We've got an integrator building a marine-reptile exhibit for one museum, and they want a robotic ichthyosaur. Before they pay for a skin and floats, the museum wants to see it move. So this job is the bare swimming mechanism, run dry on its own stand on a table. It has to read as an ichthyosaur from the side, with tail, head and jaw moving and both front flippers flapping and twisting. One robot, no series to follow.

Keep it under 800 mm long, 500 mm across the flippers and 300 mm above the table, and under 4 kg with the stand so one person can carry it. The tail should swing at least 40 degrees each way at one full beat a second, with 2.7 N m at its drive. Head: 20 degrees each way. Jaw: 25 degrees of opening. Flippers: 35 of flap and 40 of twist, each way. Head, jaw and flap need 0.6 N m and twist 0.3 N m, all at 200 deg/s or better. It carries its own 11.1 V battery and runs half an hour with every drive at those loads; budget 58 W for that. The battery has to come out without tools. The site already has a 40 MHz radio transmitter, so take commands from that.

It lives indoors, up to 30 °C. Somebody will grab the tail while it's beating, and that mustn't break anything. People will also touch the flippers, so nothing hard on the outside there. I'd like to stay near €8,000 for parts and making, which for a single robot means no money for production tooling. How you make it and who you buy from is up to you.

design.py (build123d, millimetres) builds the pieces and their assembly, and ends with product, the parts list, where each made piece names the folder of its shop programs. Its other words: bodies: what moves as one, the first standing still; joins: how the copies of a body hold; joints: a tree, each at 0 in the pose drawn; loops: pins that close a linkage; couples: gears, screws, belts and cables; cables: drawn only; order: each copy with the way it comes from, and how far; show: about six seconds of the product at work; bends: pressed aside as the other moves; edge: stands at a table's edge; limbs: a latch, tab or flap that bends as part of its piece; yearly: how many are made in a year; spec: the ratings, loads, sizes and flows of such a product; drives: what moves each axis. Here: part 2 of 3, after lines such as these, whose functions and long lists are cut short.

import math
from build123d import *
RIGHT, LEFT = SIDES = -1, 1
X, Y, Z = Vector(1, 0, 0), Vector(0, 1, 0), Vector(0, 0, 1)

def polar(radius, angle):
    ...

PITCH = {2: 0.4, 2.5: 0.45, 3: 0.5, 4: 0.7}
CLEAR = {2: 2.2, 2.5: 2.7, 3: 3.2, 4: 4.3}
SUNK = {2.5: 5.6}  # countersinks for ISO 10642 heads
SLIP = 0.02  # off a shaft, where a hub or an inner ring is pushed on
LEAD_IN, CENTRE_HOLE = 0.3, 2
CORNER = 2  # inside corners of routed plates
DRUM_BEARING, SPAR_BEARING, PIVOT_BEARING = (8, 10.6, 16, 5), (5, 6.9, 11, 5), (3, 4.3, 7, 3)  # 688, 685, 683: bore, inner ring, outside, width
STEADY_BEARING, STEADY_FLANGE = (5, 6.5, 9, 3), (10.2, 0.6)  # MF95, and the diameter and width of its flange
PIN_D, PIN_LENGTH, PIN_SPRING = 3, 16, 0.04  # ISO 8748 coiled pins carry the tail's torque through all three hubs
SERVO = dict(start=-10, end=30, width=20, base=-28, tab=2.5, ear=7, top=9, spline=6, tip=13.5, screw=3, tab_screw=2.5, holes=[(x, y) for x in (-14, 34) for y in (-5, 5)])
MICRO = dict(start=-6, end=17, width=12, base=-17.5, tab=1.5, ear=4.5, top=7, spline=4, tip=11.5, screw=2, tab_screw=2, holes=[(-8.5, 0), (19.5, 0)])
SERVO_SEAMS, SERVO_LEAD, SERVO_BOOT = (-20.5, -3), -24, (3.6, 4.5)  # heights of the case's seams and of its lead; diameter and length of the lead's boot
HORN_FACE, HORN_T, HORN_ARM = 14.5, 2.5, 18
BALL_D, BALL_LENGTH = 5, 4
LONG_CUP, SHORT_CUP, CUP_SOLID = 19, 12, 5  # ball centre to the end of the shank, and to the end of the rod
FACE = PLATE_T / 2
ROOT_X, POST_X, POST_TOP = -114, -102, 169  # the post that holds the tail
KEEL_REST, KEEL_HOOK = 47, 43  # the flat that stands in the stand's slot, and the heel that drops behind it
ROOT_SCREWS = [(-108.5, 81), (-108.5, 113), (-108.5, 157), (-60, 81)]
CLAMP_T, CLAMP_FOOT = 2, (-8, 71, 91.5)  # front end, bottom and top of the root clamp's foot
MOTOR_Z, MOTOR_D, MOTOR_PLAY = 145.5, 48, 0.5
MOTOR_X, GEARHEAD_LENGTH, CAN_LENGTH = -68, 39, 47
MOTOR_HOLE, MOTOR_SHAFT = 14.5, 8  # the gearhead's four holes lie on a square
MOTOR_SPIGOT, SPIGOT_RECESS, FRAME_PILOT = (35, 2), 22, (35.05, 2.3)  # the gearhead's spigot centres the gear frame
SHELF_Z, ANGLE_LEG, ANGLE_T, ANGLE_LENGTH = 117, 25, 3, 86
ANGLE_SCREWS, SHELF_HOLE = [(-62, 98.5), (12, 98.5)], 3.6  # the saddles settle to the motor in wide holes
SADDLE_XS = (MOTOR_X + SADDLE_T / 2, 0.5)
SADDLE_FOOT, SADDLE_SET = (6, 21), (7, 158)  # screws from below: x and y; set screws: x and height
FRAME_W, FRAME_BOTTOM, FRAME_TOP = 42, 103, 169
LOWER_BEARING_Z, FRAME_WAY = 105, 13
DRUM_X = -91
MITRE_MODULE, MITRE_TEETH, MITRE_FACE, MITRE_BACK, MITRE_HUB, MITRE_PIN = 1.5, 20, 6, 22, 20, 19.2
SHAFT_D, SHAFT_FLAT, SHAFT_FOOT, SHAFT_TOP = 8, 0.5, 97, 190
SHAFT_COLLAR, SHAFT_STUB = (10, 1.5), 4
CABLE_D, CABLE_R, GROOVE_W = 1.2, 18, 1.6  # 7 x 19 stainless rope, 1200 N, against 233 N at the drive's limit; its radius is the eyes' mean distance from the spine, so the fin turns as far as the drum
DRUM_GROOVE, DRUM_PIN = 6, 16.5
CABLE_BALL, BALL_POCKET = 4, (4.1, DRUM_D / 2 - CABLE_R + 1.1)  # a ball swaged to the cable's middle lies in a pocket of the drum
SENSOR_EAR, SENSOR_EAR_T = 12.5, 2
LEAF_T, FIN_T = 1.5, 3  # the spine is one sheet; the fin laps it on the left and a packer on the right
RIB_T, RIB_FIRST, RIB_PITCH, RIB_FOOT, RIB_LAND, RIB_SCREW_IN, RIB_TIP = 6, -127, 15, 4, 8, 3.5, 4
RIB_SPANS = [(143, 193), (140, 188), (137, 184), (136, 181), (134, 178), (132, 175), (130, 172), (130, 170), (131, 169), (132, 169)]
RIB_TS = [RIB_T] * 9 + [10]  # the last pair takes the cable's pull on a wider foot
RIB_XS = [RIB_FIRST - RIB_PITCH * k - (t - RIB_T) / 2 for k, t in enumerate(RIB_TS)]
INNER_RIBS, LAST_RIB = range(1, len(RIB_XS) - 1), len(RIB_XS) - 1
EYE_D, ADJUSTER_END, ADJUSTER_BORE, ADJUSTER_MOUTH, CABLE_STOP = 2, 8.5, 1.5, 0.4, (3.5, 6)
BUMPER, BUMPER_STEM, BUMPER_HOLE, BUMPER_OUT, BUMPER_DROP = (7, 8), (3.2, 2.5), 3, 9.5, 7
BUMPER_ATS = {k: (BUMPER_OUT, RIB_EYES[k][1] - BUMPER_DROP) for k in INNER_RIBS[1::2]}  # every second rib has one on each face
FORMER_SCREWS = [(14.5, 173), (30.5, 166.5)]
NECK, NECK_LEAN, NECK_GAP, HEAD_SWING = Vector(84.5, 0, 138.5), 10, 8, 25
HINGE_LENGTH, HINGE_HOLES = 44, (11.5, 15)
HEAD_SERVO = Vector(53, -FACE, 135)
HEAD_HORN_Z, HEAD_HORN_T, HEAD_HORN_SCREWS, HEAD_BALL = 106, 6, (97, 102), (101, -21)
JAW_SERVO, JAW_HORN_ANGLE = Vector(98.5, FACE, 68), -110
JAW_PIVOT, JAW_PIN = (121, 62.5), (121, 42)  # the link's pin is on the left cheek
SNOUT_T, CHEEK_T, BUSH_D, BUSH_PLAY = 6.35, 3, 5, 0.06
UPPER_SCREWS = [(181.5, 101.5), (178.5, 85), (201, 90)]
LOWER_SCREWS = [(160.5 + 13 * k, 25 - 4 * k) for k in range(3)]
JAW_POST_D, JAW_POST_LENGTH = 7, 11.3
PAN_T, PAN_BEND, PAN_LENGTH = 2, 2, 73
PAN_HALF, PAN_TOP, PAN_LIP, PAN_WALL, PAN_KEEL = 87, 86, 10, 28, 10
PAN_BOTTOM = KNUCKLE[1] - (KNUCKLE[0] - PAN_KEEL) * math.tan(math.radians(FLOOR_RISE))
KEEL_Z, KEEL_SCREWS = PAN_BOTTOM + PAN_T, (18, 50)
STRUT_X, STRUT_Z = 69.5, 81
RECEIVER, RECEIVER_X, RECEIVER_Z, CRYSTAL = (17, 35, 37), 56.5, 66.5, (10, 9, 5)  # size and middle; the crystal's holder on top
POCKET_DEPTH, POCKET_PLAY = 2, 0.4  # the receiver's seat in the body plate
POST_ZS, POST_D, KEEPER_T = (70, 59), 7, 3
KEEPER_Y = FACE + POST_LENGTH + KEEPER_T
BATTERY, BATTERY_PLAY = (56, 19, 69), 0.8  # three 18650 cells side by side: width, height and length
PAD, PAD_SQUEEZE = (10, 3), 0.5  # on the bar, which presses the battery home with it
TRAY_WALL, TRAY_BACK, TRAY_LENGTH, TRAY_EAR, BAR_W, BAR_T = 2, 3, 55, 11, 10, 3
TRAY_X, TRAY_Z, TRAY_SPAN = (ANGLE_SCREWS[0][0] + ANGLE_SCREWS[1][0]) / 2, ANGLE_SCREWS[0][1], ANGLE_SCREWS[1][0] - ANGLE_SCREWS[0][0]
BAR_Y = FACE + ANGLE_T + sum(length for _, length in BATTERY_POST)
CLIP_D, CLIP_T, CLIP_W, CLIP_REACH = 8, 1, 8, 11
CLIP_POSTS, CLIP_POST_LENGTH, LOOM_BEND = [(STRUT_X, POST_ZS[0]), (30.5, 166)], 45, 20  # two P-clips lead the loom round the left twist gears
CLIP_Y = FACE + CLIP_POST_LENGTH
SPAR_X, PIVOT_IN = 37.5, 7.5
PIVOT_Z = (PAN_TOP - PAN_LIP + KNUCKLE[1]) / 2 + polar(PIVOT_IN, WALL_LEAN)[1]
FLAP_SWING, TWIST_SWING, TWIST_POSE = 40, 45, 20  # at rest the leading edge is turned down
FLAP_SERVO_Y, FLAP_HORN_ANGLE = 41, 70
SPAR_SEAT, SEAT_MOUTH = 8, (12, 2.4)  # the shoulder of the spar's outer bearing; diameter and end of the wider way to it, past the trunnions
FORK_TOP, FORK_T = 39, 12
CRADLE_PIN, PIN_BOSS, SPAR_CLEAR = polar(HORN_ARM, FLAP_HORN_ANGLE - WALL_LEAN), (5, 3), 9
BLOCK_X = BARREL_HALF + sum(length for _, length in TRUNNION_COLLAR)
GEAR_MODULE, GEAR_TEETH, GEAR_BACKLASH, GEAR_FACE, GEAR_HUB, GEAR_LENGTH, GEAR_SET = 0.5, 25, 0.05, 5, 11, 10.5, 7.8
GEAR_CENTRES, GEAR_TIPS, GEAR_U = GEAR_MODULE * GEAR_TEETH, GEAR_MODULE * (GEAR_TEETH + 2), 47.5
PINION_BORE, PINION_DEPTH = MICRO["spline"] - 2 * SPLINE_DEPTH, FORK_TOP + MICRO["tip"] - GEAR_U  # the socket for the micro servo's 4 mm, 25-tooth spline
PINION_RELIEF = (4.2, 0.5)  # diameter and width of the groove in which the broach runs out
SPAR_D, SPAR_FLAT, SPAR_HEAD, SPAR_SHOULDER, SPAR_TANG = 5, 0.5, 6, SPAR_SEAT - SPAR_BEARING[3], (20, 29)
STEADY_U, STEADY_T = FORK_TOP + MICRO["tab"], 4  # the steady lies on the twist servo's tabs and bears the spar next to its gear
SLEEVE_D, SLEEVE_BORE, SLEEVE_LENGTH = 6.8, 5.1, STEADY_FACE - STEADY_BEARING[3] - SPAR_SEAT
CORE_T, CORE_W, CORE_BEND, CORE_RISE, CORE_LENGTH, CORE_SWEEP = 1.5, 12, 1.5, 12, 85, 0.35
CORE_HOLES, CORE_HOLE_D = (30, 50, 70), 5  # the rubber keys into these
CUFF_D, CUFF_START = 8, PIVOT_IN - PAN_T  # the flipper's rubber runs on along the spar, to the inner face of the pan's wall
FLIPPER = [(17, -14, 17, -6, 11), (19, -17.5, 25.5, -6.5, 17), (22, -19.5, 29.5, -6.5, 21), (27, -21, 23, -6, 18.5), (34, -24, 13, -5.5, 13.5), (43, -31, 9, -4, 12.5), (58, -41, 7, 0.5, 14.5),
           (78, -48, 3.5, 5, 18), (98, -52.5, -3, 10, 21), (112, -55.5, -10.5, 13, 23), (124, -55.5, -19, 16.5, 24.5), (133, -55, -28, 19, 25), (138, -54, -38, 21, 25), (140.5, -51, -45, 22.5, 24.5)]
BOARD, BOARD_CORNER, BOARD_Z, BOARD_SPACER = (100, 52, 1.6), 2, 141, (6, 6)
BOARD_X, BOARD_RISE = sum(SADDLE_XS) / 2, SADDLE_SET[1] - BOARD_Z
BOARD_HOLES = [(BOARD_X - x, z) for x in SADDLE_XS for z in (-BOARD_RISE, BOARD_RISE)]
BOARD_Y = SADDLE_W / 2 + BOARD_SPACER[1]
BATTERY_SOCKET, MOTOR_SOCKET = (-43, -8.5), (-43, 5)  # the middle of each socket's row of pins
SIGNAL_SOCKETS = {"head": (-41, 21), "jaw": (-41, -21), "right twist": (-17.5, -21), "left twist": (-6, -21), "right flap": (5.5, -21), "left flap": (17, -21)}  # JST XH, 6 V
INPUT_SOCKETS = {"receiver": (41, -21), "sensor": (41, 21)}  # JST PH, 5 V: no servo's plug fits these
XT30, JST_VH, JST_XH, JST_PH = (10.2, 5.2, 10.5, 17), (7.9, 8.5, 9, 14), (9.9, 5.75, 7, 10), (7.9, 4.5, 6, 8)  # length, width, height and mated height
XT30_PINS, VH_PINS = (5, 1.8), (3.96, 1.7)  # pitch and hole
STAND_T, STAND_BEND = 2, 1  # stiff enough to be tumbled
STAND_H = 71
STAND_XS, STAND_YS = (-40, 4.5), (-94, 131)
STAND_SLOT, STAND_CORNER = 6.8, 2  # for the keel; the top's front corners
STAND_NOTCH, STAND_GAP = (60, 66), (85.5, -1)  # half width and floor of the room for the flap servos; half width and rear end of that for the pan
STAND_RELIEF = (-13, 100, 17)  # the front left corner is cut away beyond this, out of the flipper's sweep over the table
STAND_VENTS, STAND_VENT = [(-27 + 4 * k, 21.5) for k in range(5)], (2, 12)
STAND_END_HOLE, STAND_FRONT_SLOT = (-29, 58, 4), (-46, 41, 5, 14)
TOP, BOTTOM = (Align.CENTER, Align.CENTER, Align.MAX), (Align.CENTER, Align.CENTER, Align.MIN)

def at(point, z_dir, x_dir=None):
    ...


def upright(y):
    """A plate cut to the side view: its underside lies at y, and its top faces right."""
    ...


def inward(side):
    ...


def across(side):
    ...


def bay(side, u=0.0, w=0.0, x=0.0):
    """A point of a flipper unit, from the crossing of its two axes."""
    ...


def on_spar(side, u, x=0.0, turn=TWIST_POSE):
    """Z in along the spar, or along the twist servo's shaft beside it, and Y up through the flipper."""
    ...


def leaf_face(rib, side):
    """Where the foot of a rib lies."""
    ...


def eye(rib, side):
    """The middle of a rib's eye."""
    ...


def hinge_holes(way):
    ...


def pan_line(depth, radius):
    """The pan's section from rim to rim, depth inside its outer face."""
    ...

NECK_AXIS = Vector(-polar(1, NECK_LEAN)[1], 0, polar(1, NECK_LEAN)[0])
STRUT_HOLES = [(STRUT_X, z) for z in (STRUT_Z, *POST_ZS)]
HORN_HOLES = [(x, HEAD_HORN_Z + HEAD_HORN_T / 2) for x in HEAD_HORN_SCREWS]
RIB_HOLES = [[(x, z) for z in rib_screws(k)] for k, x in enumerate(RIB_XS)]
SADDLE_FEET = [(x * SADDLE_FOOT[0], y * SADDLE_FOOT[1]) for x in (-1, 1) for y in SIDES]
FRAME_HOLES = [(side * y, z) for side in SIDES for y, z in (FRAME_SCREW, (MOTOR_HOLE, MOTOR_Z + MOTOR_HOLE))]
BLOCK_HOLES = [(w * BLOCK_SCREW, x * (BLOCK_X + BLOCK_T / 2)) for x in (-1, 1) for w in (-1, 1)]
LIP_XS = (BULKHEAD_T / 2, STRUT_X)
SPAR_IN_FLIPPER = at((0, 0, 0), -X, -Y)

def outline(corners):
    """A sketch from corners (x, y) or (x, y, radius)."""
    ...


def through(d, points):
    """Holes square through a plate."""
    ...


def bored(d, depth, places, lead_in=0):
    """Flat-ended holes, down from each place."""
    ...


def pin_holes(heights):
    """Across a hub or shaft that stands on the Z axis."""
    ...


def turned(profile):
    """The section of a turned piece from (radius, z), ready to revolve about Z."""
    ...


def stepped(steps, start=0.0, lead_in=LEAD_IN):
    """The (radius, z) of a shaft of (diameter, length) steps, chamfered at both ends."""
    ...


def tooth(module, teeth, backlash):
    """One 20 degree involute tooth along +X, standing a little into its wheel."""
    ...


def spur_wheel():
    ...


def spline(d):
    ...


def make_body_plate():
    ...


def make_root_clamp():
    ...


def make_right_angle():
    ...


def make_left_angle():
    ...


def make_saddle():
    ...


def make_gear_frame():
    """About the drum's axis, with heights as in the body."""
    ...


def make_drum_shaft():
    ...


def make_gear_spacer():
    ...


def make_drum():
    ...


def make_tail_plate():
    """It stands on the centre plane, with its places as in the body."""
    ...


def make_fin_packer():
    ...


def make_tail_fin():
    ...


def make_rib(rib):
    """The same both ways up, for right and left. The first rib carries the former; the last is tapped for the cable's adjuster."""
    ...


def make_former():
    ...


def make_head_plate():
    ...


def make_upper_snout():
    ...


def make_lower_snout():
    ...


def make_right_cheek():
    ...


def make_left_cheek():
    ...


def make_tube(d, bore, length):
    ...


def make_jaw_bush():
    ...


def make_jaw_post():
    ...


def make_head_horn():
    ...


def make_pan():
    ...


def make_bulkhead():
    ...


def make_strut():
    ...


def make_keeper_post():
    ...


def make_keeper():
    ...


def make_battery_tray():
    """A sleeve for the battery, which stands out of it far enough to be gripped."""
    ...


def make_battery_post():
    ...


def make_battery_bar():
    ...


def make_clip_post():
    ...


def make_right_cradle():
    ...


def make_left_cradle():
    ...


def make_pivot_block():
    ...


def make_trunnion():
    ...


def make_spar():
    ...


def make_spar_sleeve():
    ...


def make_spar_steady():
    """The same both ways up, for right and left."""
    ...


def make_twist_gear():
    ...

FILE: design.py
def make_twist_pinion():
    with BuildPart() as pinion:
        extrude(spur_wheel(), GEAR_FACE)
        extrude(spline(MICRO["spline"]), PINION_DEPTH, mode=Mode.SUBTRACT)
        bored(*PINION_RELIEF, [Pos(0, 0, PINION_DEPTH)])
        with Locations(at((0, 0, 0), -Z)):
            Cone(PINION_BORE / 2 - LEAD_IN, PINION_BORE / 2 + LEAD_IN, 2 * LEAD_IN, align=TOP, mode=Mode.SUBTRACT)
        through(CLEAR[2], [(0, 0)])
    return pinion.part


def core_blade():
    """The plane of the core's underside beyond its bend."""
    cos, sin = polar(1, CORE_RISE)
    return Plane(origin=(SPAR_TANG[1] + (CORE_BEND + CORE_T) * sin, 0, (CORE_BEND + CORE_T) * (1 - cos)), x_dir=(cos, 0, sin), z_dir=(-sin, 0, cos))


def core_holes(side):
    return [(x, side * x * CORE_SWEEP) for x in CORE_HOLES]


def core_edge(side):
    """The blade's corners, from the bend outward. It is swept back like the flipper."""
    tip = side * CORE_LENGTH * CORE_SWEEP
    return [(0, -CORE_W / 2), (CORE_LENGTH, tip - CORE_W / 2, 3), (CORE_LENGTH, tip + CORE_W / 2, 3), (0, CORE_W / 2)]


def make_core(side):
    """X out along the spar. The blade bends up from the tang."""
    with BuildPart() as core:
        with Locations((SPAR_TANG[0], 0, 0)):
            Box(SPAR_TANG[1] - SPAR_TANG[0], CORE_W, CORE_T, align=(Align.MIN, Align.CENTER, Align.MIN))
        revolve(core.faces().sort_by(Axis.X)[-1], Axis((SPAR_TANG[1], 0, CORE_BEND + CORE_T), -Y), CORE_RISE)
        extrude(core_blade() * outline(core_edge(side)), CORE_T)
        bored(CORE_HOLE_D, CORE_T, [core_blade().location * Pos(x, y, CORE_T) for x, y in core_holes(side)])
    return core.part


def make_right_core():
    return make_core(RIGHT)


def make_left_core():
    return make_core(LEFT)


def flipper_insert(side):
    """Spar and core as they lie in the flipper."""
    return [SPAR_IN_FLIPPER * make_spar(), make_core(side)]


def flipper_skin(side):
    with BuildPart() as skin:
        for x, y0, y1, z0, z1 in FLIPPER:
            with BuildSketch(Plane.YZ.offset(x)):
                with Locations((-side * (y0 + y1) / 2, (z0 + z1) / 2)):
                    Ellipse((y1 - y0) / 2, (z1 - z0) / 2)
        loft()
        with Locations(at((CUFF_START, 0, 0), X)):
            Cylinder(CUFF_D / 2, FLIPPER[1][0] - CUFF_START, align=BOTTOM)
    return skin.part


def make_flipper(side):
    skin, insert = flipper_skin(side), flipper_insert(side)
    with BuildPart() as flipper:
        add(skin)
        for piece in insert:
            add(piece, mode=Mode.SUBTRACT)
    return flipper.part


def make_right_flipper():
    return make_flipper(RIGHT)


def make_left_flipper():
    return make_flipper(LEFT)


# ================================================================ board and stand
def make_control_board():
    with BuildPart() as board:
        with BuildSketch():
            RectangleRounded(BOARD[0], BOARD[1], BOARD_CORNER)
        extrude(amount=BOARD[2])
        through(CLEAR[3], BOARD_HOLES)
        for (x, y), (pitch, d) in ((BATTERY_SOCKET, XT30_PINS), (MOTOR_SOCKET, VH_PINS)):
            through(d, [(x, y + way * pitch / 2) for way in (-1, 1)])
    return board.part


def make_board_spacer():
    return make_tube(BOARD_SPACER[0], CLEAR[3], BOARD_SPACER[1])


def pan_section():
    return outline(pan_line(0, PAN_BEND + PAN_T))


def relieve_corner():
    with Locations(STAND_RELIEF):
        Box(STAND_H, STAND_H, STAND_H, align=Align.MIN, mode=Mode.SUBTRACT)


def make_stand():
    """The front wall with both ends. The pan lies in its vee."""
    (x0, x1), (y0, y1), t, bend = STAND_XS, STAND_YS, STAND_T, STAND_BEND + STAND_T
    with BuildPart() as stand:
        extrude(outline([(x0, y0), (x1, y0, bend), (x1, y1, bend), (x0, y1), (x0, y1 - t), (x1 - t, y1 - t, STAND_BEND), (x1 - t, y0 + t, STAND_BEND), (x0, y0 + t)]), STAND_H)
        fillet(stand.edges().group_by(Axis.Z)[-1].group_by(Axis.X)[0], bend)
        extrude(Plane.YZ.offset(x1) * pan_section(), t, dir=-X, mode=Mode.SUBTRACT)
        with BuildSketch(Plane.XZ.offset(-y0)):
            with Locations(*STAND_VENTS):
                SlotOverall(STAND_VENT[1], STAND_VENT[0], rotation=90)
            with Locations(STAND_END_HOLE[:2]):
                Circle(STAND_END_HOLE[2] / 2)
        extrude(amount=-t, mode=Mode.SUBTRACT)
        with BuildSketch(Plane.YZ.offset(x1)):
            with Locations(STAND_FRONT_SLOT[:2]):
                SlotOverall(STAND_FRONT_SLOT[3], STAND_FRONT_SLOT[2], rotation=90)
        extrude(amount=-t, mode=Mode.SUBTRACT)
        relieve_corner()
    return stand.part


def make_stand_back():
    """The rear wall with the top, welded in between the ends. The keel stands in its slot."""
    (x0, x1), (y0, y1), t = STAND_XS, STAND_YS, STAND_T
    section = outline([(x0, 0), (x0 + t, 0), (x0 + t, STAND_H - t, STAND_BEND), (x1 - t, STAND_H - t), (x1 - t, STAND_H), (x0, STAND_H, STAND_BEND + t)])
    with BuildPart() as back:
        extrude(Plane.XZ.offset(-y0 - t) * section, y1 - y0 - 2 * t, dir=Y)
        fillet(back.edges().filter_by(Axis.Z).group_by(Axis.X)[-1], STAND_CORNER)
        for x, half, floor in ((x0, *STAND_NOTCH), (STAND_GAP[1], STAND_GAP[0], 0), (x0, STAND_SLOT / 2, KEEL_REST)):
            with Locations((x, 0, floor)):
                Box(x1 - x0, 2 * half, STAND_H, align=(Align.MIN, Align.CENTER, Align.MIN), mode=Mode.SUBTRACT)
        relieve_corner()
    return back.part


# ================================================================ bought parts
HEADS = {"ISO4762": {2.5: (4.5, 2.5, 2), 3: (5.5, 3, 2.5)}, "ISO7380": {2.5: (4.7, 1.4, 1.5), 3: (5.7, 1.65, 2), 4: (7.6, 2.2, 2.5)},
         "ISO7045": {2: (4, 1.6, 2.1), 2.5: (5, 2.1, 3)}}  # diameter, height, and key or cross
NUTS = {2: (4, 1.6, 2.2), 2.5: (5, 2, 2.75), 3: (5.5, 2.4, 4), 4: (7, 3.2, 5)}  # flats, height, and height with a nylon insert


def shank(size, length):
    return stepped([(size, length)], -length, size / 8)[:3]


def make_screw(standard, size, length):
    d, h, key = HEADS[standard][size]
    crown = [(d / 2, h, 0.3)] if standard == "ISO4762" else [(d / 2, h / 5), (d / 3, h * 0.85), (d / 5, h)]
    with BuildPart() as screw:
        revolve(turned([*shank(size, length), (size / 2, 0), (d / 2, 0), *crown, (0, h)]), Axis.Z)
        with BuildSketch(Plane.XY.offset(h)):
            if standard == "ISO7045":
                Rectangle(key, key / 4)
                Rectangle(key / 4, key)
            else:
                RegularPolygon(key / 2, 6, major_radius=False)
        extrude(amount=-h * 0.6, mode=Mode.SUBTRACT)
    return screw.part


def make_sunk_screw(size, length):
    with BuildPart() as screw:
        revolve(turned([*shank(size, length), (size / 2, (size - SUNK[size]) / 2), (SUNK[size] / 2, 0), (0, 0)]), Axis.Z)
        with BuildSketch():
            RegularPolygon(0.3 * size, 6, major_radius=False)
        extrude(amount=-0.4 * size, mode=Mode.SUBTRACT)
    return screw.part


def make_rod(size, length):
    with BuildPart() as rod:
        revolve(turned(stepped([(size, length)], -length, size / 8)), Axis.Z)
    return rod.part


def make_nut(size, insert):
    flats, height, overall = NUTS[size]
    with BuildPart() as nut:
        with BuildSketch():
            RegularPolygon(flats / 2, 6, major_radius=False)
        extrude(amount=height)
        if insert:
            with Locations((0, 0, height)):
                Cone(0.47 * flats, 0.4 * flats, overall - height, align=BOTTOM)
        through(size, [(0, 0)])
    return nut.part


def make_ring(bore, d, width):
    with BuildPart() as ring:
        Cylinder(d / 2, width, align=BOTTOM)
        through(bore, [(0, 0)])
    return ring.part


def make_bearing(bore, ring, d, width):
    return make_ring(bore, ring, width), make_ring(ring + 0.4, d, width)


def make_flanged_ring():
    _, ring, d, width = STEADY_BEARING
    with BuildPart() as outer:
        Cylinder(d / 2, width, align=BOTTOM)
        with Locations((0, 0, width)):
            Cylinder(STEADY_FLANGE[0] / 2, STEADY_FLANGE[1], align=TOP)
        through(ring + 0.6, [(0, 0)])
    return outer.part


def make_spring_pin():
    with BuildPart() as pin:
        revolve(turned(stepped([(PIN_D + PIN_SPRING, PIN_LENGTH)], -PIN_LENGTH / 2)), Axis.Z)
        through(PIN_D / 2, [(0, 0)])
    return pin.part


def make_servo_case(s):
    length, middle = s["end"] - s["start"], (s["start"] + s["end"]) / 2
    with BuildPart() as case:
        with BuildSketch(Plane.XY.offset(s["base"])):
            with Locations((middle, 0)):
                RectangleRounded(length, s["width"], 1.5)
        extrude(amount=s["top"] - s["base"])
        chamfer(case.edges().group_by(Axis.Z)[0] + case.edges().group_by(Axis.Z)[-1], 0.6)
        with BuildSketch():
            with Locations((middle, 0)):
                RectangleRounded(length + 2 * s["ear"], s["width"] - 1.5, 1.5)
        extrude(amount=s["tab"])
        Cylinder(s["spline"] - 0.5, s["top"] + 1, align=BOTTOM)
        through(CLEAR[s["tab_screw"]], s["holes"])
        bored(s["spline"] + 0.1, 8, [Pos(0, 0, s["top"] + 1)])
    return case.part


def make_standard_case():
    """With its seams, the four screws in its base and the boot of its lead."""
    shell, length, middle = make_servo_case(SERVO), SERVO["end"] - SERVO["start"], (SERVO["start"] + SERVO["end"]) / 2
    corners = [at((middle + x * (length / 2 - 3), y * (SERVO["width"] / 2 - 3), SERVO["base"]), -Z) for x in (-1, 1) for y in (-1, 1)]
    with BuildPart() as case:
        add(shell)
        with BuildSketch(*[Plane.XY.offset(z) for z in SERVO_SEAMS]):
            with Locations((middle, 0)):
                Rectangle(length + 1, SERVO["width"] + 1)
                RectangleRounded(length - 0.4, SERVO["width"] - 0.4, 1.3, mode=Mode.SUBTRACT)
        extrude(amount=0.3, mode=Mode.SUBTRACT)
        bored(3.6, 1.5, corners)
        with Locations(*[corner * Pos(0, 0, -1.5) for corner in corners]):
            Cone(1.6, 1.1, 1.1, align=BOTTOM)
        with Locations(at((SERVO["start"], 0, SERVO_LEAD), -X)):
            Cylinder(SERVO_BOOT[0] / 2, SERVO_BOOT[1], align=BOTTOM)
    return case.part


def make_servo_output(s):
    teeth = spline(s["spline"])
    with BuildPart() as output:
        with Locations((0, 0, s["top"] + 1)):
            Cylinder(s["spline"] / 2, 7.9, align=TOP)
        extrude(Pos(0, 0, s["top"] + 1) * teeth, s["tip"] - s["top"] - 1)
        bored(s["screw"], 7, [Pos(0, 0, s["tip"])])
    return output.part


def make_servo_horn(arms):
    """Placed like its servo's output; the ball link is screwed to the arm along +X."""
    with BuildPart() as horn:
        with BuildSketch(Plane.XY.offset(HORN_FACE - HORN_T)):
            with PolarLocations(0, arms):
                Polygon((0, -4), (HORN_ARM, -2.5), (HORN_ARM, 2.5), (0, 4), align=None)
            with PolarLocations(HORN_ARM, arms):
                Circle(2.5)
        extrude(amount=HORN_T)
        with Locations((0, 0, HORN_FACE)):
            Cylinder(4.5, 4, align=TOP)
        extrude(spline(SERVO["spline"]), SERVO["tip"], mode=Mode.SUBTRACT)
        through(CLEAR[3], [(0, 0)])
        through(2, [polar(HORN_ARM, 360 * k / arms) for k in range(arms)])
    return horn.part


def make_link_ball():
    with BuildPart() as ball:
        Sphere(BALL_D / 2)
        Box(BALL_D + 1, BALL_D + 1, BALL_LENGTH, mode=Mode.INTERSECT)
        through(2.05, [(0, 0)])
    return ball.part


def make_link_cup(reach):
    with BuildPart() as cup:
        Cylinder(3.75, 2.6)
        with Locations(at((3, 0, 0), X)):
            Cone(1.3, 1.9, 3, align=BOTTOM)
        with Locations(at((6, 0, 0), X)):
            Cylinder(1.9 if reach == SHORT_CUP else 2.5, reach - 6, align=BOTTOM)
        Sphere(BALL_D / 2 + 0.03, mode=Mode.SUBTRACT)
        bored(2, reach - CUP_SOLID + 0.5, [at((reach, 0, 0), X)])
    return cup.part


def make_hinge_leaf(way):
    """Z along the pin. The body's leaf has the outer knuckles and the pin, the head's leaf the middle knuckle."""
    with BuildPart() as leaf:
        with Locations((way * 10.65, FACE, 0)):
            Box(12.7, 2.5, HINGE_LENGTH, align=(Align.CENTER, Align.MIN, Align.CENTER))
        for z, length in ([(0, 21.8)] if way > 0 else [(-16.5, 11), (16.5, 11)]):
            with BuildSketch(Plane.XY.offset(z)):
                Circle(3.5)
                Polygon((0, 0), (way * 3.5, 0), (way * 3.5, FACE), (way * 5, FACE), (way * 5, FACE + 2.5), (0, FACE + 2.5), align=None)
            extrude(amount=length / 2, both=True)
        Cylinder(1.55 if way > 0 else 1.5, HINGE_LENGTH, mode=Mode.SUBTRACT if way > 0 else Mode.ADD)
        bored(CLEAR[2.5], 2.5, [at((way * HINGE_HOLES[0], FACE, z * HINGE_HOLES[1]), -Y) for z in (-1, 1)])
    return leaf.part


def make_gearhead():
    """Z runs forward from the mounting face."""
    with BuildPart() as head:
        revolve(turned(stepped([(MOTOR_D, GEARHEAD_LENGTH)], lead_in=0.5)), Axis.Z)
        Cylinder(MOTOR_SPIGOT[0] / 2, MOTOR_SPIGOT[1], align=TOP)
        bored(SPIGOT_RECESS, MOTOR_SPIGOT[1], [Pos()])
        bored(SHAFT_COLLAR[0] + 0.1, 12, [at((0, 0, 0), -Z)])
        bored(3, 8, [at((x * MOTOR_HOLE, y * MOTOR_HOLE, 0), -Z) for x in (-1, 1) for y in (-1, 1)])
    return head.part


def make_motor():
    r, end = MOTOR_D / 2, GEARHEAD_LENGTH + CAN_LENGTH
    with BuildPart() as motor:
        revolve(turned([(0, GEARHEAD_LENGTH), (r, GEARHEAD_LENGTH), (r, GEARHEAD_LENGTH + 3), (r - 0.5, GEARHEAD_LENGTH + 3), (r - 0.5, GEARHEAD_LENGTH + 4), (r, GEARHEAD_LENGTH + 4),
                        (r, end - 1), (r - 1, end - 1), (r - 1, end + 2.5, 3), (9, end + 5.5, 2), (8, end + 9, 1.5), (4.5, end + 9), (4.5, end + 6), (2.5, end + 6), (2.5, end + 10), (0, end + 10)]), Axis.Z)
        for way in (-1, 1):
            with Locations((14, way * 7, end + 2)):
                Box(4.8, 0.8, 7, align=BOTTOM)
            with Locations((-6, way * 17, end + 2)):
                Cylinder(2.5, 3.5, align=BOTTOM)
    return motor.part


def make_motor_output():
    """Its shoulder sets the gear's mounting distance."""
    apex = DRUM_X - MOTOR_X
    with BuildPart() as output:
        revolve(turned(stepped([(MOTOR_SHAFT - SLIP, 11 + apex + MITRE_BACK), (SHAFT_COLLAR[0], 11.9 - apex - MITRE_BACK)], -11)), Axis.Z)
        pin_holes([apex + MITRE_PIN])
    return output.part


def make_mitre_gear():
    """The apex of its cones is the origin, and the hub lies up along Z."""
    pitch = MITRE_MODULE * MITRE_TEETH / 2
    cone = pitch * math.sqrt(2)
    inner, dedendum = 1 - MITRE_FACE / cone, 1.25 * MITRE_MODULE / math.sqrt(2)
    heel = Plane(origin=(0, 0, 2 * pitch), x_dir=(1, 0, -1), z_dir=(1, 0, 1)) * tooth(MITRE_MODULE, MITRE_TEETH * math.sqrt(2), 0.15).face()
    one = Solid.make_loft([heel.outer_wire(), scale(heel, inner, about=(0, 0, 0)).face().outer_wire()], ruled=True)
    r, z = pitch - dedendum, pitch + dedendum
    with BuildPart() as gear:
        revolve(turned([(0, z * inner + 0.4), (r * inner - 0.4, z * inner + 0.4), (r * inner, z * inner), (r, z), (r - 0.6, z + 0.6), (MITRE_HUB / 2, z + 0.6), (MITRE_HUB / 2, MITRE_BACK), (0, MITRE_BACK)]), Axis.Z)
        with PolarLocations(0, MITRE_TEETH):
            add(one)
        through(SHAFT_D, [(0, 0)])
        pin_holes([MITRE_PIN])
    return gear.part


def make_sensor_case():
    with BuildPart() as case:
        Cylinder(8.5, 5.5, align=TOP)
        with BuildSketch():
            SlotCenterToCenter(2 * SENSOR_EAR, 6, rotation=90)
        extrude(amount=-SENSOR_EAR_T)
        bored(8.1, 4.6, [Pos(0, 0, -0.45)])
        through(6, [(0, 0)])
        through(CLEAR[2], [(0, side * SENSOR_EAR) for side in SIDES])
    return case.part


def make_sensor_rotor():
    with BuildPart() as rotor:
        with BuildSketch(Plane.XY.offset(-0.5)):
            Circle(4)
            Circle(SHAFT_STUB / 2 + 0.01, mode=Mode.SUBTRACT)
            with Locations((SHAFT_FLAT - SHAFT_STUB / 2 - 0.02, 0)):
                Rectangle(1, SHAFT_STUB, align=(Align.MAX, Align.CENTER))
        extrude(amount=-4.5)
    return rotor.part


def make_battery():
    with BuildPart() as pack:
        with BuildSketch():
            SlotOverall(*BATTERY[:2])
        extrude(amount=BATTERY[2])
        fillet(pack.edges().filter_by(Plane.XY), 1)
    return pack.part


def make_pad():
    with BuildPart() as pad:
        Cylinder(PAD[0] / 2, PAD[1], align=TOP)
    return pad.part


def make_receiver():
    with BuildPart() as receiver:
        Box(*RECEIVER)
        fillet(receiver.edges().filter_by(Axis.Y), CORNER)
        with Locations((0, 1 + (CRYSTAL[1] - RECEIVER[1]) / 2, RECEIVER[2] / 2)):
            Box(*CRYSTAL, align=BOTTOM)
        fillet(receiver.edges().group_by(Axis.Z)[-1], 1.5)
    return receiver.part


def xt30_section(inset):
    """The cut corners are at the minus pole."""
    x, y = XT30[0] / 2 - inset, XT30[1] / 2 - inset
    return outline([(x, -y), (x, y), (1.7 - x, y), (-x, y - 1.3), (-x, 1.3 - y), (1.7 - x, -y)])


def make_battery_socket():
    with BuildPart() as socket:
        extrude(xt30_section(0), XT30[2])
        extrude(Pos(0, 0, XT30[2]) * xt30_section(0.65), -6, mode=Mode.SUBTRACT)
    return socket.part


def make_battery_plug():
    with BuildPart() as plug:
        extrude(Pos(0, 0, XT30[2]) * xt30_section(0), XT30[3] - XT30[2])
        extrude(Pos(0, 0, XT30[2]) * xt30_section(0.7), -6)
    return plug.part


def plug_section(size, play):
    """A JST plug with its two keys, which run in slots of the socket."""
    length, width = size[0] - 1.8 + play, size[1] - 1.7 + play
    with BuildSketch() as sketch:
        Rectangle(length, width)
        with Locations(*[(way * (length - play - 2) / 2, -width / 2) for way in (-1, 1)]):
            Rectangle(0.8 + play, 1.7)
    return sketch.sketch


def make_socket(size):
    with BuildPart() as socket:
        Box(*size[:3], align=BOTTOM)
        extrude(Pos(0, 0, 2) * plug_section(size, 0.1), size[2], mode=Mode.SUBTRACT)
    return socket.part


def make_plug(size):
    with BuildPart() as plug:
        extrude(Pos(0, 0, 2) * plug_section(size, 0), size[3] - 2)
        with Locations((0, 0, size[3])):
            Box(size[0], size[1] - 1.7, 0.8, align=TOP)
    return plug.part


def make_adjuster():
    with BuildPart() as adjuster:
        revolve(turned([(0, -8), (1.5, -8), (1.5, 5), (3, 5), (3, ADJUSTER_END, 1), (0, ADJUSTER_END)]), Axis.Z)
        through(ADJUSTER_BORE, [(0, 0)])
        fillet(adjuster.faces().sort_by(Axis.Z)[0].inner_wires()[0].edges(), ADJUSTER_MOUTH)
    return adjuster.part


def make_bumper():
    """Its head stands on z = 0."""
    (d, height), (stem, length) = BUMPER, BUMPER_STEM
    with BuildPart() as bumper:
        revolve(turned([*shank(stem, length), (stem / 2, 0), (d / 2, 0), (d / 2, height, 1.5), (0, height)]), Axis.Z)
    return bumper.part


def make_cable_ball():
    with BuildPart() as ball:
        Sphere(CABLE_BALL / 2)
        through(CABLE_D + 0.2, [(0, 0)])
    return ball.part


def make_clip():
    """Z along its screw; the loop lies toward -X."""
    with BuildPart() as clip:
        with BuildSketch(Plane.XZ):
            with Locations((-CLIP_REACH, CLIP_D / 2 + CLIP_T)):
                Circle(CLIP_D / 2 + CLIP_T)
            with Locations((-CLIP_REACH, 0)):
                Rectangle(CLIP_REACH + CLIP_W / 2, 2 * CLIP_T, align=Align.MIN)
            with Locations((-CLIP_REACH, CLIP_D / 2 + CLIP_T)):
                Circle(CLIP_D / 2, mode=Mode.SUBTRACT)
        extrude(amount=CLIP_W / 2, both=True)
        through(CLEAR[3], [(0, 0)])
    return clip.part


def make_thumb_screw():
    with BuildPart() as screw:
        revolve(turned([(0, -10), (1.5, -10), (1.5, 0), (5, 0), (5, 4, 1.5), (0, 4)]), Axis.Z)
    return screw.part


# ================================================================ where the moving parts stand
head_servo = at(HEAD_SERVO, -Y, NECK_AXIS)
head_output = at(HEAD_SERVO, -Y, -Z)
jaw_servo = at(JAW_SERVO, Y, Z)
jaw_output = at(JAW_SERVO, Y, (polar(1, JAW_HORN_ANGLE)[0], 0, polar(1, JAW_HORN_ANGLE)[1]))
flap_servos = [at((-SERVO["tab"], side * FLAP_SERVO_Y, PIVOT_Z), X, -Y * side) for side in SIDES]
flap_outputs = [at(servo.position, X, (0, -side * polar(1, FLAP_HORN_ANGLE)[0], polar(1, FLAP_HORN_ANGLE)[1])) for side, servo in zip(SIDES, flap_servos)]
twist_servos = [at(bay(side, FORK_TOP, x=-GEAR_CENTRES), inward(side), across(side)) for side in SIDES]
flippers = [on_spar(side, 0) * SPAR_IN_FLIPPER.inverse() for side in SIDES]
servos, outputs = [head_servo, jaw_servo, *flap_servos], [head_output, jaw_output, *flap_outputs]
motor_place = at((MOTOR_X, 0, MOTOR_Z), X, Y)
motor_turn = Rot(0, 0, 180 / MITRE_TEETH)
mitre_gears = [at((DRUM_X, 0, MOTOR_Z), X, Y) * motor_turn, at((DRUM_X, 0, MOTOR_Z), -Z, X)]
drum_place = Pos(DRUM_X, 0, FRAME_TOP)
tray_place = at((TRAY_X, FACE + ANGLE_T, TRAY_Z), Y, X)
clips = [at((x, CLIP_Y, z), Y, way) for (x, z), way in zip(CLIP_POSTS, (X, Z))]
board_place = at((BOARD_X, BOARD_Y, BOARD_Z), Y, -X)

battery_socket, motor_socket = (board_place * Pos(x, y, BOARD[2]) * Rot(0, 0, turn) for (x, y), turn in ((BATTERY_SOCKET, 90), (MOTOR_SOCKET, -90)))
signal_sockets, input_sockets = ({name: board_place * Pos(x, y, BOARD[2]) for name, (x, y) in sockets.items()} for sockets in (SIGNAL_SOCKETS, INPUT_SOCKETS))
adjusters = [at(eye(LAST_RIB, side) - X * RIB_TS[-1] / 2, -X) for side in SIDES]
ribs = [[at((x - side * t / 2, side * LEAF_T / 2, 0), X * side, Y * side) for side in SIDES] for x, t in zip(RIB_XS, RIB_TS)]
bumpers = [at((RIB_XS[k] + way * RIB_T / 2, side * (LEAF_T / 2 + out), height), X * way) for k, (out, height) in BUMPER_ATS.items() for side in SIDES for way in (1, -1)]
# Each pushrod: the middle of the ball on the servo's horn and of the ball that it moves, each with the way its screw's head faces.
horn_balls = [((place * Pos(HORN_ARM, 0, HORN_FACE + BALL_LENGTH / 2)).position, Plane(place).z_dir) for place in outputs]
far_balls = [(Vector(*HEAD_BALL, HEAD_HORN_Z + HEAD_HORN_T + BALL_LENGTH / 2), Z), (Vector(JAW_PIN[0], SNOUT_T / 2 + CHEEK_T + JAW_POST_LENGTH + BALL_LENGTH / 2, JAW_PIN[1]), Y),
             *[(bay(side, *CRADLE_PIN, -GEAR_CENTRES - FORK_T / 2 - PIN_BOSS[1] - BALL_LENGTH / 2), -X) for side in SIDES]]
links = list(zip(horn_balls, far_balls))
ROD_LENGTHS = [math.floor((b - a).length) - 2 * CUP_SOLID for (a, _), (b, _) in links]


def link_ends(link):
    """The places of a pushrod's two cups, each pointing at the other."""
    (a, up_a), (b, up_b) = link
    way = (b - a).normalized()
    return [at(point, up - way * up.dot(way), way * sign) for point, up, sign in ((a, up_a, 1), (b, up_b, -1))]


def rod_place(k):
    (a, _), (b, _) = links[k]
    way = (b - a).normalized()
    return at((a + b) / 2 + way * ROD_LENGTHS[k] / 2, way)


def flank(points, y):
    """Screw heads and nuts that bear at y and face outward."""
    return [at((x, y, z), Y * math.copysign(1, y)) for x, z in points]


def trunnions(distance):
    return [at(bay(side, x=way * distance), X * way, inward(side)) for side in SIDES for way in (-1, 1)]


if __name__ == "__main__":
    root_clamp, saddle, former, strut = make_root_clamp(), make_saddle(), make_former(), make_strut()
    keeper_post, battery_post, clip_post, steady = make_keeper_post(), make_battery_post(), make_clip_post(), make_spar_steady()
    pivot_block, trunnion, spar, sleeve, twist_gear = make_pivot_block(), make_trunnion(), make_spar(), make_spar_sleeve(), make_twist_gear()
    rib, bumper, board_spacer = [make_rib(k) for k in range(len(RIB_SPANS))], make_bumper(), make_board_spacer()
    servo_case, servo_output, micro_case, micro_output = make_standard_case(), make_servo_output(SERVO), make_servo_case(MICRO), make_servo_output(MICRO)
    servo_arm, pinion, mitre_gear, adjuster = make_servo_horn(1), make_twist_pinion(), make_mitre_gear(), make_adjuster()
    ball, long_cup, short_cup = make_link_ball(), make_link_cup(LONG_CUP), make_link_cup(SHORT_CUP)
    signal_socket, signal_plug, spring_pin, clip, thumb_screw = make_socket(JST_XH), make_plug(JST_XH), make_spring_pin(), make_clip(), make_thumb_screw()
    input_socket, input_plug = make_socket(JST_PH), make_plug(JST_PH)
    drum_rings, spar_rings, pivot_rings = make_bearing(*DRUM_BEARING), make_bearing(*SPAR_BEARING), make_bearing(*PIVOT_BEARING)
    drum_seats = [Pos(DRUM_X, 0, z) for z in (LOWER_BEARING_Z, FRAME_TOP - DRUM_BEARING[3])]
    steady_rings = make_bearing(*STEADY_BEARING)[0], make_flanged_ring()
    spar_seats, steady_seats = ([on_spar(side, u) for side in SIDES] for u in (SPAR_SHOULDER, SPAR_SEAT + SLEEVE_LENGTH))
    cheek_face = SNOUT_T / 2 + CHEEK_T
    set_out = math.sqrt((MOTOR_D / 2) ** 2 - (SADDLE_SET[1] - 1.15 - MOTOR_Z) ** 2)

    def screws(standard, size, length, places):
        screw = make_screw(standard, size, length)
        return [place * screw for place in places]

    def rods(size, length, places):
        rod = make_rod(size, length)
        return [place * rod for place in places]

    def nuts(size, places, insert=True):
        nut = make_nut(size, insert)
        return [place * nut for place in places]

    assembly = Compound(children=[
        upright(FACE) * make_body_plate(),  # Body plate-1
        Pos() * make_stand(),  # Stand-1
        Pos() * make_stand_back(),  # Stand back-1
        *[upright(y) * root_clamp for y in (-FACE, FACE + CLAMP_T)],  # Root clamp
        *screws("ISO7380", 3, 14, flank(ROOT_SCREWS, -FACE - CLAMP_T)),  # Root screw
        *nuts(3, flank(ROOT_SCREWS, FACE + CLAMP_T)),  # Root nut
        Pos(MOTOR_X, -FACE, SHELF_Z) * make_right_angle(),  # Right angle-1
        Pos(MOTOR_X, FACE, SHELF_Z) * make_left_angle(),  # Left angle-1
        *screws("ISO7380", 3, 18, flank(ANGLE_SCREWS, -FACE - ANGLE_T)),  # Angle screw
        tray_place * make_battery_tray(),  # Battery tray-1
        *[place * battery_post for place in flank(ANGLE_SCREWS, FACE + ANGLE_T)],  # Battery post
        tray_place * Pos(0, 0, TRAY_BACK) * make_battery(),  # Battery-1
        at((TRAY_X, BAR_Y, TRAY_Z), Y, X) * make_battery_bar(),  # Battery bar-1
        at((TRAY_X, BAR_Y, TRAY_Z), Y, X) * make_pad(),  # Battery pad-1
        *[Pos(x, 0, SHELF_Z) * saddle for x in SADDLE_XS],  # Saddle
        *screws("ISO4762", 3, 10, [at((x + dx, y, SHELF_Z - ANGLE_T), -Z) for x in SADDLE_XS for dx, y in SADDLE_FEET]),  # Saddle screw
        *rods(3, 6, flank([(x + way * SADDLE_SET[0], SADDLE_SET[1]) for x in SADDLE_XS for way in (-1, 1)], -set_out - 6)),  # Motor set screw
        motor_place * make_gearhead(),  # Tail gearhead-1
        motor_place * make_motor(),  # Tail motor-1
        motor_place * motor_turn * make_motor_output(),  # Tail output-1
        Pos(DRUM_X, 0, 0) * make_gear_frame(),  # Gear frame-1
        *screws("ISO4762", 3, 40, [at((POST_X, y, z), -X) for y, z in FRAME_HOLES]),  # Frame screw
        *[place * mitre_gear for place in mitre_gears],  # Mitre gear
        *[place * at((0, 0, z), X) * spring_pin for place, z in zip([*mitre_gears, drum_place], (MITRE_PIN, MITRE_PIN, DRUM_PIN))],  # Hub pin
        Pos(DRUM_X, 0, LOWER_BEARING_Z + DRUM_BEARING[3]) * make_gear_spacer(),  # Gear spacer-1
        *[place * drum_rings[0] for place in drum_seats],  # Drum inner ring
        *[place * drum_rings[1] for place in drum_seats],  # Drum outer ring
        Pos(DRUM_X, 0, SHAFT_FOOT) * make_drum_shaft(),  # Drum shaft-1
        drum_place * make_drum(),  # Drum-1
        drum_place * at((CABLE_R + 0.1, 0, DRUM_GROOVE), Y) * make_cable_ball(),  # Cable ball-1
        Pos(DRUM_X, 0, FRAME_BOTTOM) * make_sensor_case(),  # Sensor case-1
        Pos(DRUM_X, 0, FRAME_BOTTOM) * make_sensor_rotor(),  # Sensor rotor-1
        *screws("ISO7045", 2, 6, [at((DRUM_X, side * SENSOR_EAR, FRAME_BOTTOM - SENSOR_EAR_T), -Z) for side in SIDES]),  # Sensor screw
        Pos() * make_tail_plate(),  # Tail plate-1
        upright(LEAF_T / 2 + FIN_T) * make_tail_fin(),  # Tail fin-1
        upright(-LEAF_T / 2) * make_fin_packer(),  # Fin packer-1
        *[place * rib[0] for place in ribs[0]],  # Rib A
        *[place * rib[1] for place in ribs[1]],  # Rib B
        *[place * rib[2] for place in ribs[2]],  # Rib C
        *[place * rib[3] for place in ribs[3]],  # Rib D
        *[place * rib[4] for place in ribs[4]],  # Rib E
        *[place * rib[5] for place in ribs[5]],  # Rib F
        *[place * rib[6] for place in ribs[6]],  # Rib G
        *[place * rib[7] for place in ribs[7]],  # Rib H
        *[place * rib[8] for place in ribs[8]],  # Rib I
        *[place * rib[9] for place in ribs[9]],  # Rib J
        *[place * bumper for place in bumpers],  # Rib bumper
        *screws("ISO4762", 2.5, 25, flank(RIB_HOLES[0], leaf_face(0, RIGHT) - RIB_FOOT)),  # Ear screw
        *screws("ISO4762", 2.5, 14, [p for k in INNER_RIBS for p in flank(RIB_HOLES[k], leaf_face(k, RIGHT) - RIB_FOOT)]),  # Rib screw
        *screws("ISO4762", 2.5, 20, flank(RIB_HOLES[-1], leaf_face(-1, RIGHT) - RIB_FOOT)),  # Fin screw
        *nuts(2.5, [p for k, holes in enumerate(RIB_HOLES) for p in flank(holes, leaf_face(k, LEFT) + RIB_FOOT)]),  # Rib nut
        *[Pos(-RIB_T, 0, 0) * place * former for place in ribs[0]],  # Former
        *screws("ISO7380", 3, 12, [at((RIB_FIRST + RIB_T / 2, side * (LEAF_T / 2 + y), z), X) for side in SIDES for y, z in FORMER_SCREWS]),  # Former screw
        *[place * adjuster for place in adjusters],  # Adjuster
        *nuts(3, adjusters, insert=False),  # Adjuster nut
        *[place * Pos(0, 0, ADJUSTER_END) * make_ring(CABLE_D, *CABLE_STOP) for place in adjusters],  # Cable stop
        at(NECK, NECK_AXIS, Y.cross(NECK_AXIS)) * make_hinge_leaf(-1),  # Body leaf-1
        at(NECK, NECK_AXIS, Y.cross(NECK_AXIS)) * make_hinge_leaf(1),  # Head leaf-1
        *screws("ISO7380", 2.5, 12, flank(hinge_holes(-1) + hinge_holes(1), -FACE)),  # Hinge screw
        *nuts(2.5, flank(hinge_holes(-1) + hinge_holes(1), FACE + 2.5)),  # Hinge nut
        upright(FACE) * make_head_plate(),  # Head plate-1
        Pos(0, 0, HEAD_HORN_Z) * make_head_horn(),  # Head horn-1
        *screws("ISO7380", 2.5, 12, flank(HORN_HOLES, FACE)),  # Head horn screw
        upright(SNOUT_T / 2) * make_upper_snout(),  # Upper snout-1
        *screws("ISO7380", 4, 12, flank(UPPER_SCREWS, -FACE)),  # Upper screw
        upright(SNOUT_T / 2) * make_lower_snout(),  # Lower snout-1
        upright(-SNOUT_T / 2) * make_right_cheek(),  # Right cheek-1
        upright(cheek_face) * make_left_cheek(),  # Left cheek-1
        *screws("ISO7380", 4, 18, flank(LOWER_SCREWS, -cheek_face)),  # Lower screw
        *nuts(4, flank(UPPER_SCREWS, SNOUT_T / 2) + flank(LOWER_SCREWS, cheek_face)),  # Snout nut
        at((JAW_PIVOT[0], -SNOUT_T / 2, JAW_PIVOT[1]), Y) * make_jaw_bush(),  # Jaw bush-1
        *screws("ISO7380", 2.5, 16, flank([JAW_PIVOT], -cheek_face)),  # Jaw screw
        *nuts(2.5, flank([JAW_PIVOT], cheek_face)),  # Jaw nut
        at((JAW_PIN[0], cheek_face, JAW_PIN[1]), Y) * make_jaw_post(),  # Jaw post-1
        *screws("ISO7045", 2, 8, [at((JAW_PIN[0], SNOUT_T / 2, JAW_PIN[1]), -Y)]),  # Post screw
        *[place * servo_case for place in servos],  # Servo case
        *[place * servo_output for place in outputs],  # Servo output
        *screws("ISO7045", 2.5, 8, [place * Pos(x, y, SERVO["tab"]) for place in servos[:2] for x, y in SERVO["holes"]]
                + [place * at((x, y, 0), -Z) for place in flap_servos for x, y in SERVO["holes"]]),  # Servo screw
        head_output * make_servo_horn(4),  # Cross horn-1
        *[place * servo_arm for place in outputs[1:]],  # Servo arm
        *screws("ISO7380", 3, 6, [place * Pos(0, 0, HORN_FACE) for place in outputs]),  # Horn screw
        *[at(point, up) * ball for point, up in links[0]],  # Neck ball
        *[place * long_cup for place in link_ends(links[0])],  # Neck cup
        *[at(point, up) * ball for link in links[1:] for point, up in link],  # Link ball
        *[place * short_cup for link in links[1:] for place in link_ends(link)],  # Link cup
        *screws("ISO7045", 2, 8, [at(point + up * BALL_LENGTH / 2, up) for link in links for point, up in link]),  # Link screw
        *rods(2, ROD_LENGTHS[0], [rod_place(0)]),  # Neck rod
        *rods(2, ROD_LENGTHS[1], [rod_place(1)]),  # Jaw rod
        *rods(2, ROD_LENGTHS[2], [rod_place(2), rod_place(3)]),  # Flap rod
        *nuts(2, [place * at((SHORT_CUP if k else LONG_CUP, 0, 0), X, Y) for k, link in enumerate(links) for place in link_ends(link)], insert=False),  # Rod nut
        *nuts(2, [place * at((HORN_ARM, 0, HORN_FACE - HORN_T), -Z) for place in outputs], insert=False),  # Ball nut
        Pos() * make_pan(),  # Pan-1
        Plane.YZ.location * make_bulkhead(),  # Bulkhead-1
        *screws("ISO7380", 3, 8, [p for x in LIP_XS for side in SIDES for p in flank([(x, STRUT_Z)], side * PAN_HALF)] + [at((x, 0, PAN_BOTTOM), -Z) for x in KEEL_SCREWS]),  # Pan screw
        *[place * strut for side in SIDES for place in flank(STRUT_HOLES[:1], side * FACE)],  # Strut
        *[place * keeper_post for place in flank(STRUT_HOLES[1:], -FACE)],  # Keeper post
        *[place * clip_post for place in flank(CLIP_POSTS, FACE)],  # Clip post
        *rods(3, 20, flank(STRUT_HOLES[:2], 10)),  # Stud
        *screws("ISO7380", 3, 12, flank(STRUT_HOLES[2:], FACE) + flank(CLIP_POSTS[1:], -FACE)),  # Standoff screw
        Pos(RECEIVER_X, POCKET_DEPTH - FACE - RECEIVER[1] / 2, RECEIVER_Z) * make_receiver(),  # Receiver-1
        upright(KEEPER_T - KEEPER_Y) * make_keeper(),  # Keeper-1
        *screws("ISO7380", 3, 10, flank(STRUT_HOLES[1:2], -KEEPER_Y)),  # Keeper screw
        *[place * thumb_screw for place in flank(STRUT_HOLES[2:], -KEEPER_Y) + flank(ANGLE_SCREWS, BAR_Y + BAR_T) + flank(CLIP_POSTS, CLIP_Y + 2 * CLIP_T)],  # Thumb screw
        *[place * clip for place in clips],  # Cable clip
        at(bay(RIGHT), X, inward(RIGHT)) * make_right_cradle(),  # Right cradle-1
        at(bay(LEFT), X, inward(LEFT)) * make_left_cradle(),  # Left cradle-1
        *[place * trunnion for place in trunnions(BLOCK_X)],  # Trunnion
        *[place * pivot_rings[0] for place in trunnions(BLOCK_X)],  # Pivot inner ring
        *[place * pivot_rings[1] for place in trunnions(BLOCK_X)],  # Pivot outer ring
        *[place * Rot(180, 0, 0) * pivot_block for place in trunnions(BLOCK_X)],  # Pivot block
        *[at(bay(side, -PIVOT_IN, w, x), -inward(side)) * make_sunk_screw(2.5, 6) for side in SIDES for w, x in BLOCK_HOLES],  # Block screw
        *[place * spar_rings[0] for place in spar_seats],  # Spar inner ring
        *[place * spar_rings[1] for place in spar_seats],  # Spar outer ring
        *[at(bay(side, STEADY_U + STEADY_T / 2), inward(side) * side, X) * steady for side in SIDES],  # Spar steady
        *[place * steady_rings[0] for place in steady_seats],  # Steady inner ring
        *[place * steady_rings[1] for place in steady_seats],  # Steady outer ring
        *[on_spar(side, 0) * spar for side in SIDES],  # Spar
        flippers[0] * make_right_core(),  # Right core-1
        flippers[1] * make_left_core(),  # Left core-1
        flippers[0] * make_right_flipper(),  # Right flipper-1
        flippers[1] * make_left_flipper(),  # Left flipper-1
        *[on_spar(side, SPAR_SEAT) * sleeve for side in SIDES],  # Spar sleeve
        *[on_spar(side, GEAR_U) * twist_gear for side in SIDES],  # Twist gear
        *rods(3, 3, [on_spar(side, GEAR_U + GEAR_SET) * at((SPAR_D / 2 - SPAR_FLAT + 3, 0, 0), X) for side in SIDES]),  # Gear set screw
        *[place * micro_case for place in twist_servos],  # Twist servo case
        *[on_spar(side, FORK_TOP, -GEAR_CENTRES, -TWIST_POSE) * micro_output for side in SIDES],  # Twist servo output
        *screws("ISO7045", 2, 10, [place * Pos(x, y, MICRO["tab"] + STEADY_T) for place in twist_servos for x, y in MICRO["holes"]]),  # Twist servo screw
        *[on_spar(side, GEAR_U, -GEAR_CENTRES, -TWIST_POSE) * pinion for side in SIDES],  # Twist pinion
        *screws("ISO7045", 2, 6, [on_spar(side, GEAR_U + GEAR_FACE, -GEAR_CENTRES) for side in SIDES]),  # Pinion screw
        board_place * make_control_board(),  # Control board-1
        *[board_place * Pos(x, y, -BOARD_SPACER[1]) * board_spacer for x, y in BOARD_HOLES],  # Board spacer
        battery_socket * make_battery_socket(),  # Battery socket-1
        battery_socket * make_battery_plug(),  # Battery plug-1
        motor_socket * make_socket(JST_VH),  # Power socket-1
        motor_socket * make_plug(JST_VH),  # Power plug-1
        *[place * signal_socket for place in signal_sockets.values()],  # Signal socket
        *[place * signal_plug for place in signal_sockets.values()],  # Signal plug
        *[place * input_socket for place in input_sockets.values()],  # Input socket
        *[place * input_plug for place in input_sockets.values()],  # Input plug
        *screws("ISO7380", 3, 12, [board_place * Pos(x, y, BOARD[2]) for x, y in BOARD_HOLES]),  # Board screw
    ])


# ================================================================ the product
def copies(piece, *numbers):
    return [f"{piece}-{n}" for n in numbers]


def first(piece, count):
    return copies(piece, *range(1, count + 1))


def made(name, material, finish, **more):
    return {name: {"folder": name.lower().replace(" ", "_"), "material": material, "finish": finish, **more}}


def bought(name, what, finish="stainless steel", **more):
    return {name: {"bought": what, "finish": finish, **more}}


def thread(size, start, end, male=False):
    return {"male": male, "d": size, "pitch": PITCH[size], "from": list(start), "to": list(end)}


def put(what, way, travel=40):
    return {"put": what if isinstance(what, list) else [what], "from": list(way), "travel": travel}


def group(name, start, *steps):
    return {"group": name, "steps": [{"put": start if isinstance(start, list) else [start]}, *steps]}


def hinge(name, on, moves, point, axis, swing=None, **more):
    return {"name": name, "type": "hinge", "on": on, "moves": moves, "at": list(point), "axis": list(axis), **({"range": swing} if swing else {}), **more}


ACETAL, ALUMINIUM, SHEET, STAINLESS = "acetal (POM)", "aluminium 6061-T6", "aluminium 5052-H32", "stainless steel 303"
WHITE, BLACK, BLACK_STEEL, GREY = "#e6e5d6 plastic", "#17171a plastic", "blackened steel", "#5d5a55 paint"
RIB_NAMES = [f"Rib {letter}" for letter in "ABCDEFGHIJ"]
SIDE_NAMES = ("right", "left")
GEARMOTOR = "geared DC motor 48 mm, 100:1, 12 V 25 W, 2.8 N m, 50 rpm, with suppression capacitors and cross-drilled shaft"
STANDARD_SERVO = "standard digital servo, metal gears, 6 V, 2 N m at stall, 430 deg/s unloaded, current limit set to 1.5 A"
MICRO_SERVO = "micro digital servo, metal gears, aluminium case, 6 V, 0.9 N m at stall, 450 deg/s unloaded, current limit set to 0.7 A"
BATTERY_PAIR, POWER_PAIR = "XT30 connector, 2 ways, 15 A", "JST VH connector, 2 ways, 10 A"
SIGNAL_PAIR, INPUT_PAIR = "JST XH connector, 3 ways, 3 A", "JST PH connector, 3 ways, 2 A"
CONNECTORS = {"Battery": 1, "Power": 1, "Signal": len(SIGNAL_SOCKETS), "Input": len(INPUT_SOCKETS)}
STEADY_RINGS = "flanged ball bearing MF95, 5 x 9 x 3"
SENSOR = "hollow-shaft potentiometer 10 kOhm, 5 V"

pieces = {
    **made("Body plate", ACETAL, WHITE), **made("Head plate", ACETAL, WHITE), **made("Bulkhead", ACETAL, WHITE),
    **made("Right cheek", ACETAL, WHITE), **made("Left cheek", ACETAL, WHITE), **made("Upper snout", "PC", "clear"), **made("Lower snout", "PC", "clear"),
    **made("Tail plate", ACETAL, WHITE, flexible=True), **made("Tail fin", ACETAL, WHITE), **made("Fin packer", ACETAL, BLACK),
    **{name: piece for rib_name in RIB_NAMES for name, piece in made(rib_name, ACETAL, BLACK).items()},
    **made("Former", ACETAL, BLACK), **made("Gear frame", ACETAL, BLACK), **made("Head horn", ACETAL, BLACK), **made("Keeper", ACETAL, BLACK),
    **made("Root clamp", SHEET, "aluminium"), **made("Pan", SHEET, "aluminium"), **made("Stand", "steel DC01", GREY), **made("Stand back", "steel DC01", GREY),
    **made("Right angle", "aluminium 6063-T6", "aluminium"), **made("Left angle", "aluminium 6063-T6", "aluminium"),
    **made("Saddle", ALUMINIUM, "aluminium"), **made("Drum", ALUMINIUM, "aluminium"), **made("Drum shaft", STAINLESS, "stainless steel"),
    **made("Strut", ALUMINIUM, "aluminium"), **made("Keeper post", ALUMINIUM, "aluminium"), **made("Clip post", ALUMINIUM, "aluminium"), **made("Board spacer", ACETAL, BLACK),
    **made("Battery tray", "PA12", BLACK), **made("Battery post", ALUMINIUM, "aluminium"), **made("Battery bar", SHEET, "aluminium"),
    **made("Jaw bush", STAINLESS, "stainless steel"), **made("Jaw post", ALUMINIUM, "aluminium"),
    **made("Right cradle", ALUMINIUM, "aluminium"), **made("Left cradle", ALUMINIUM, "aluminium"), **made("Pivot block", ALUMINIUM, "aluminium"),
    **made("Trunnion", STAINLESS, "stainless steel"), **made("Spar", "stainless steel 304", "stainless steel"), **made("Right core", "stainless steel 304", "stainless steel"),
    **made("Left core", "stainless steel 304", "stainless steel"),
    **made("Spar sleeve", ALUMINIUM, "aluminium"), **made("Spar steady", ALUMINIUM, "aluminium"), **made("Gear spacer", ALUMINIUM, "aluminium"),
    **made("Twist gear", "stainless steel 420", "stainless steel"),
    **made("Right flipper", "rubber", "#d6a83e rubber"), **made("Left flipper", "rubber", "#d6a83e rubber"),  # two-part urethane rubber, poured round spar and core
    **made("Control board", "FR4", "green"), **made("Twist pinion", "stainless steel 420", BLACK_STEEL),
    **bought("Tail gearhead", GEARMOTOR, BLACK_STEEL, grams=380, threads=[thread(3, (x * MOTOR_HOLE, y * MOTOR_HOLE, 0), (x * MOTOR_HOLE, y * MOTOR_HOLE, 8)) for x in (-1, 1) for y in (-1, 1)]),
    **bought("Tail motor", GEARMOTOR, "#c9c5a8 paint", grams=360), **bought("Tail output", GEARMOTOR, "steel", grams=9),
    **bought("Mitre gear", "mitre gear module 1.5, 20 teeth, case-hardened steel, bore 8, cross-drilled 3", "steel", material="steel", grams=33),
    **bought("Hub pin", "coiled spring pin ISO 8748 3x16", BLACK_STEEL, material="spring steel"),
    **bought("Sensor case", SENSOR, BLACK, grams=3), **bought("Sensor rotor", SENSOR, BLACK, grams=1),
    **bought("Servo case", STANDARD_SERVO, "#222226 plastic", grams=52),
    **bought("Servo output", STANDARD_SERVO, "steel", grams=3, threads=[thread(3, (0, 0, SERVO["tip"]), (0, 0, SERVO["tip"] - 7))]),
    **bought("Twist servo case", MICRO_SERVO, "aluminium", grams=19),
    **bought("Twist servo output", MICRO_SERVO, "steel", grams=1, threads=[thread(2, (0, 0, MICRO["tip"]), (0, 0, MICRO["tip"] - 7))]),
    **bought("Cross horn", "servo cross horn, 25 teeth, nylon", "white plastic", material="PA6", grams=2, threads=[thread(2, (HORN_ARM, 0, HORN_FACE), (HORN_ARM, 0, HORN_FACE - HORN_T))]),
    **bought("Servo arm", "servo arm, 25 teeth, aluminium", "aluminium", material="aluminium", grams=2, threads=[thread(2, (HORN_ARM, 0, HORN_FACE), (HORN_ARM, 0, HORN_FACE - HORN_T))]),
    **bought("Neck ball", "ball link M2, long", grams=0.3), **bought("Neck cup", "ball link M2, long", BLACK, grams=0.5, threads=[thread(2, (LONG_CUP, 0, 0), (CUP_SOLID - 0.5, 0, 0))]),
    **bought("Link ball", "ball link M2, short", grams=0.3), **bought("Link cup", "ball link M2, short", BLACK, grams=0.3, threads=[thread(2, (SHORT_CUP, 0, 0), (CUP_SOLID - 0.5, 0, 0))]),
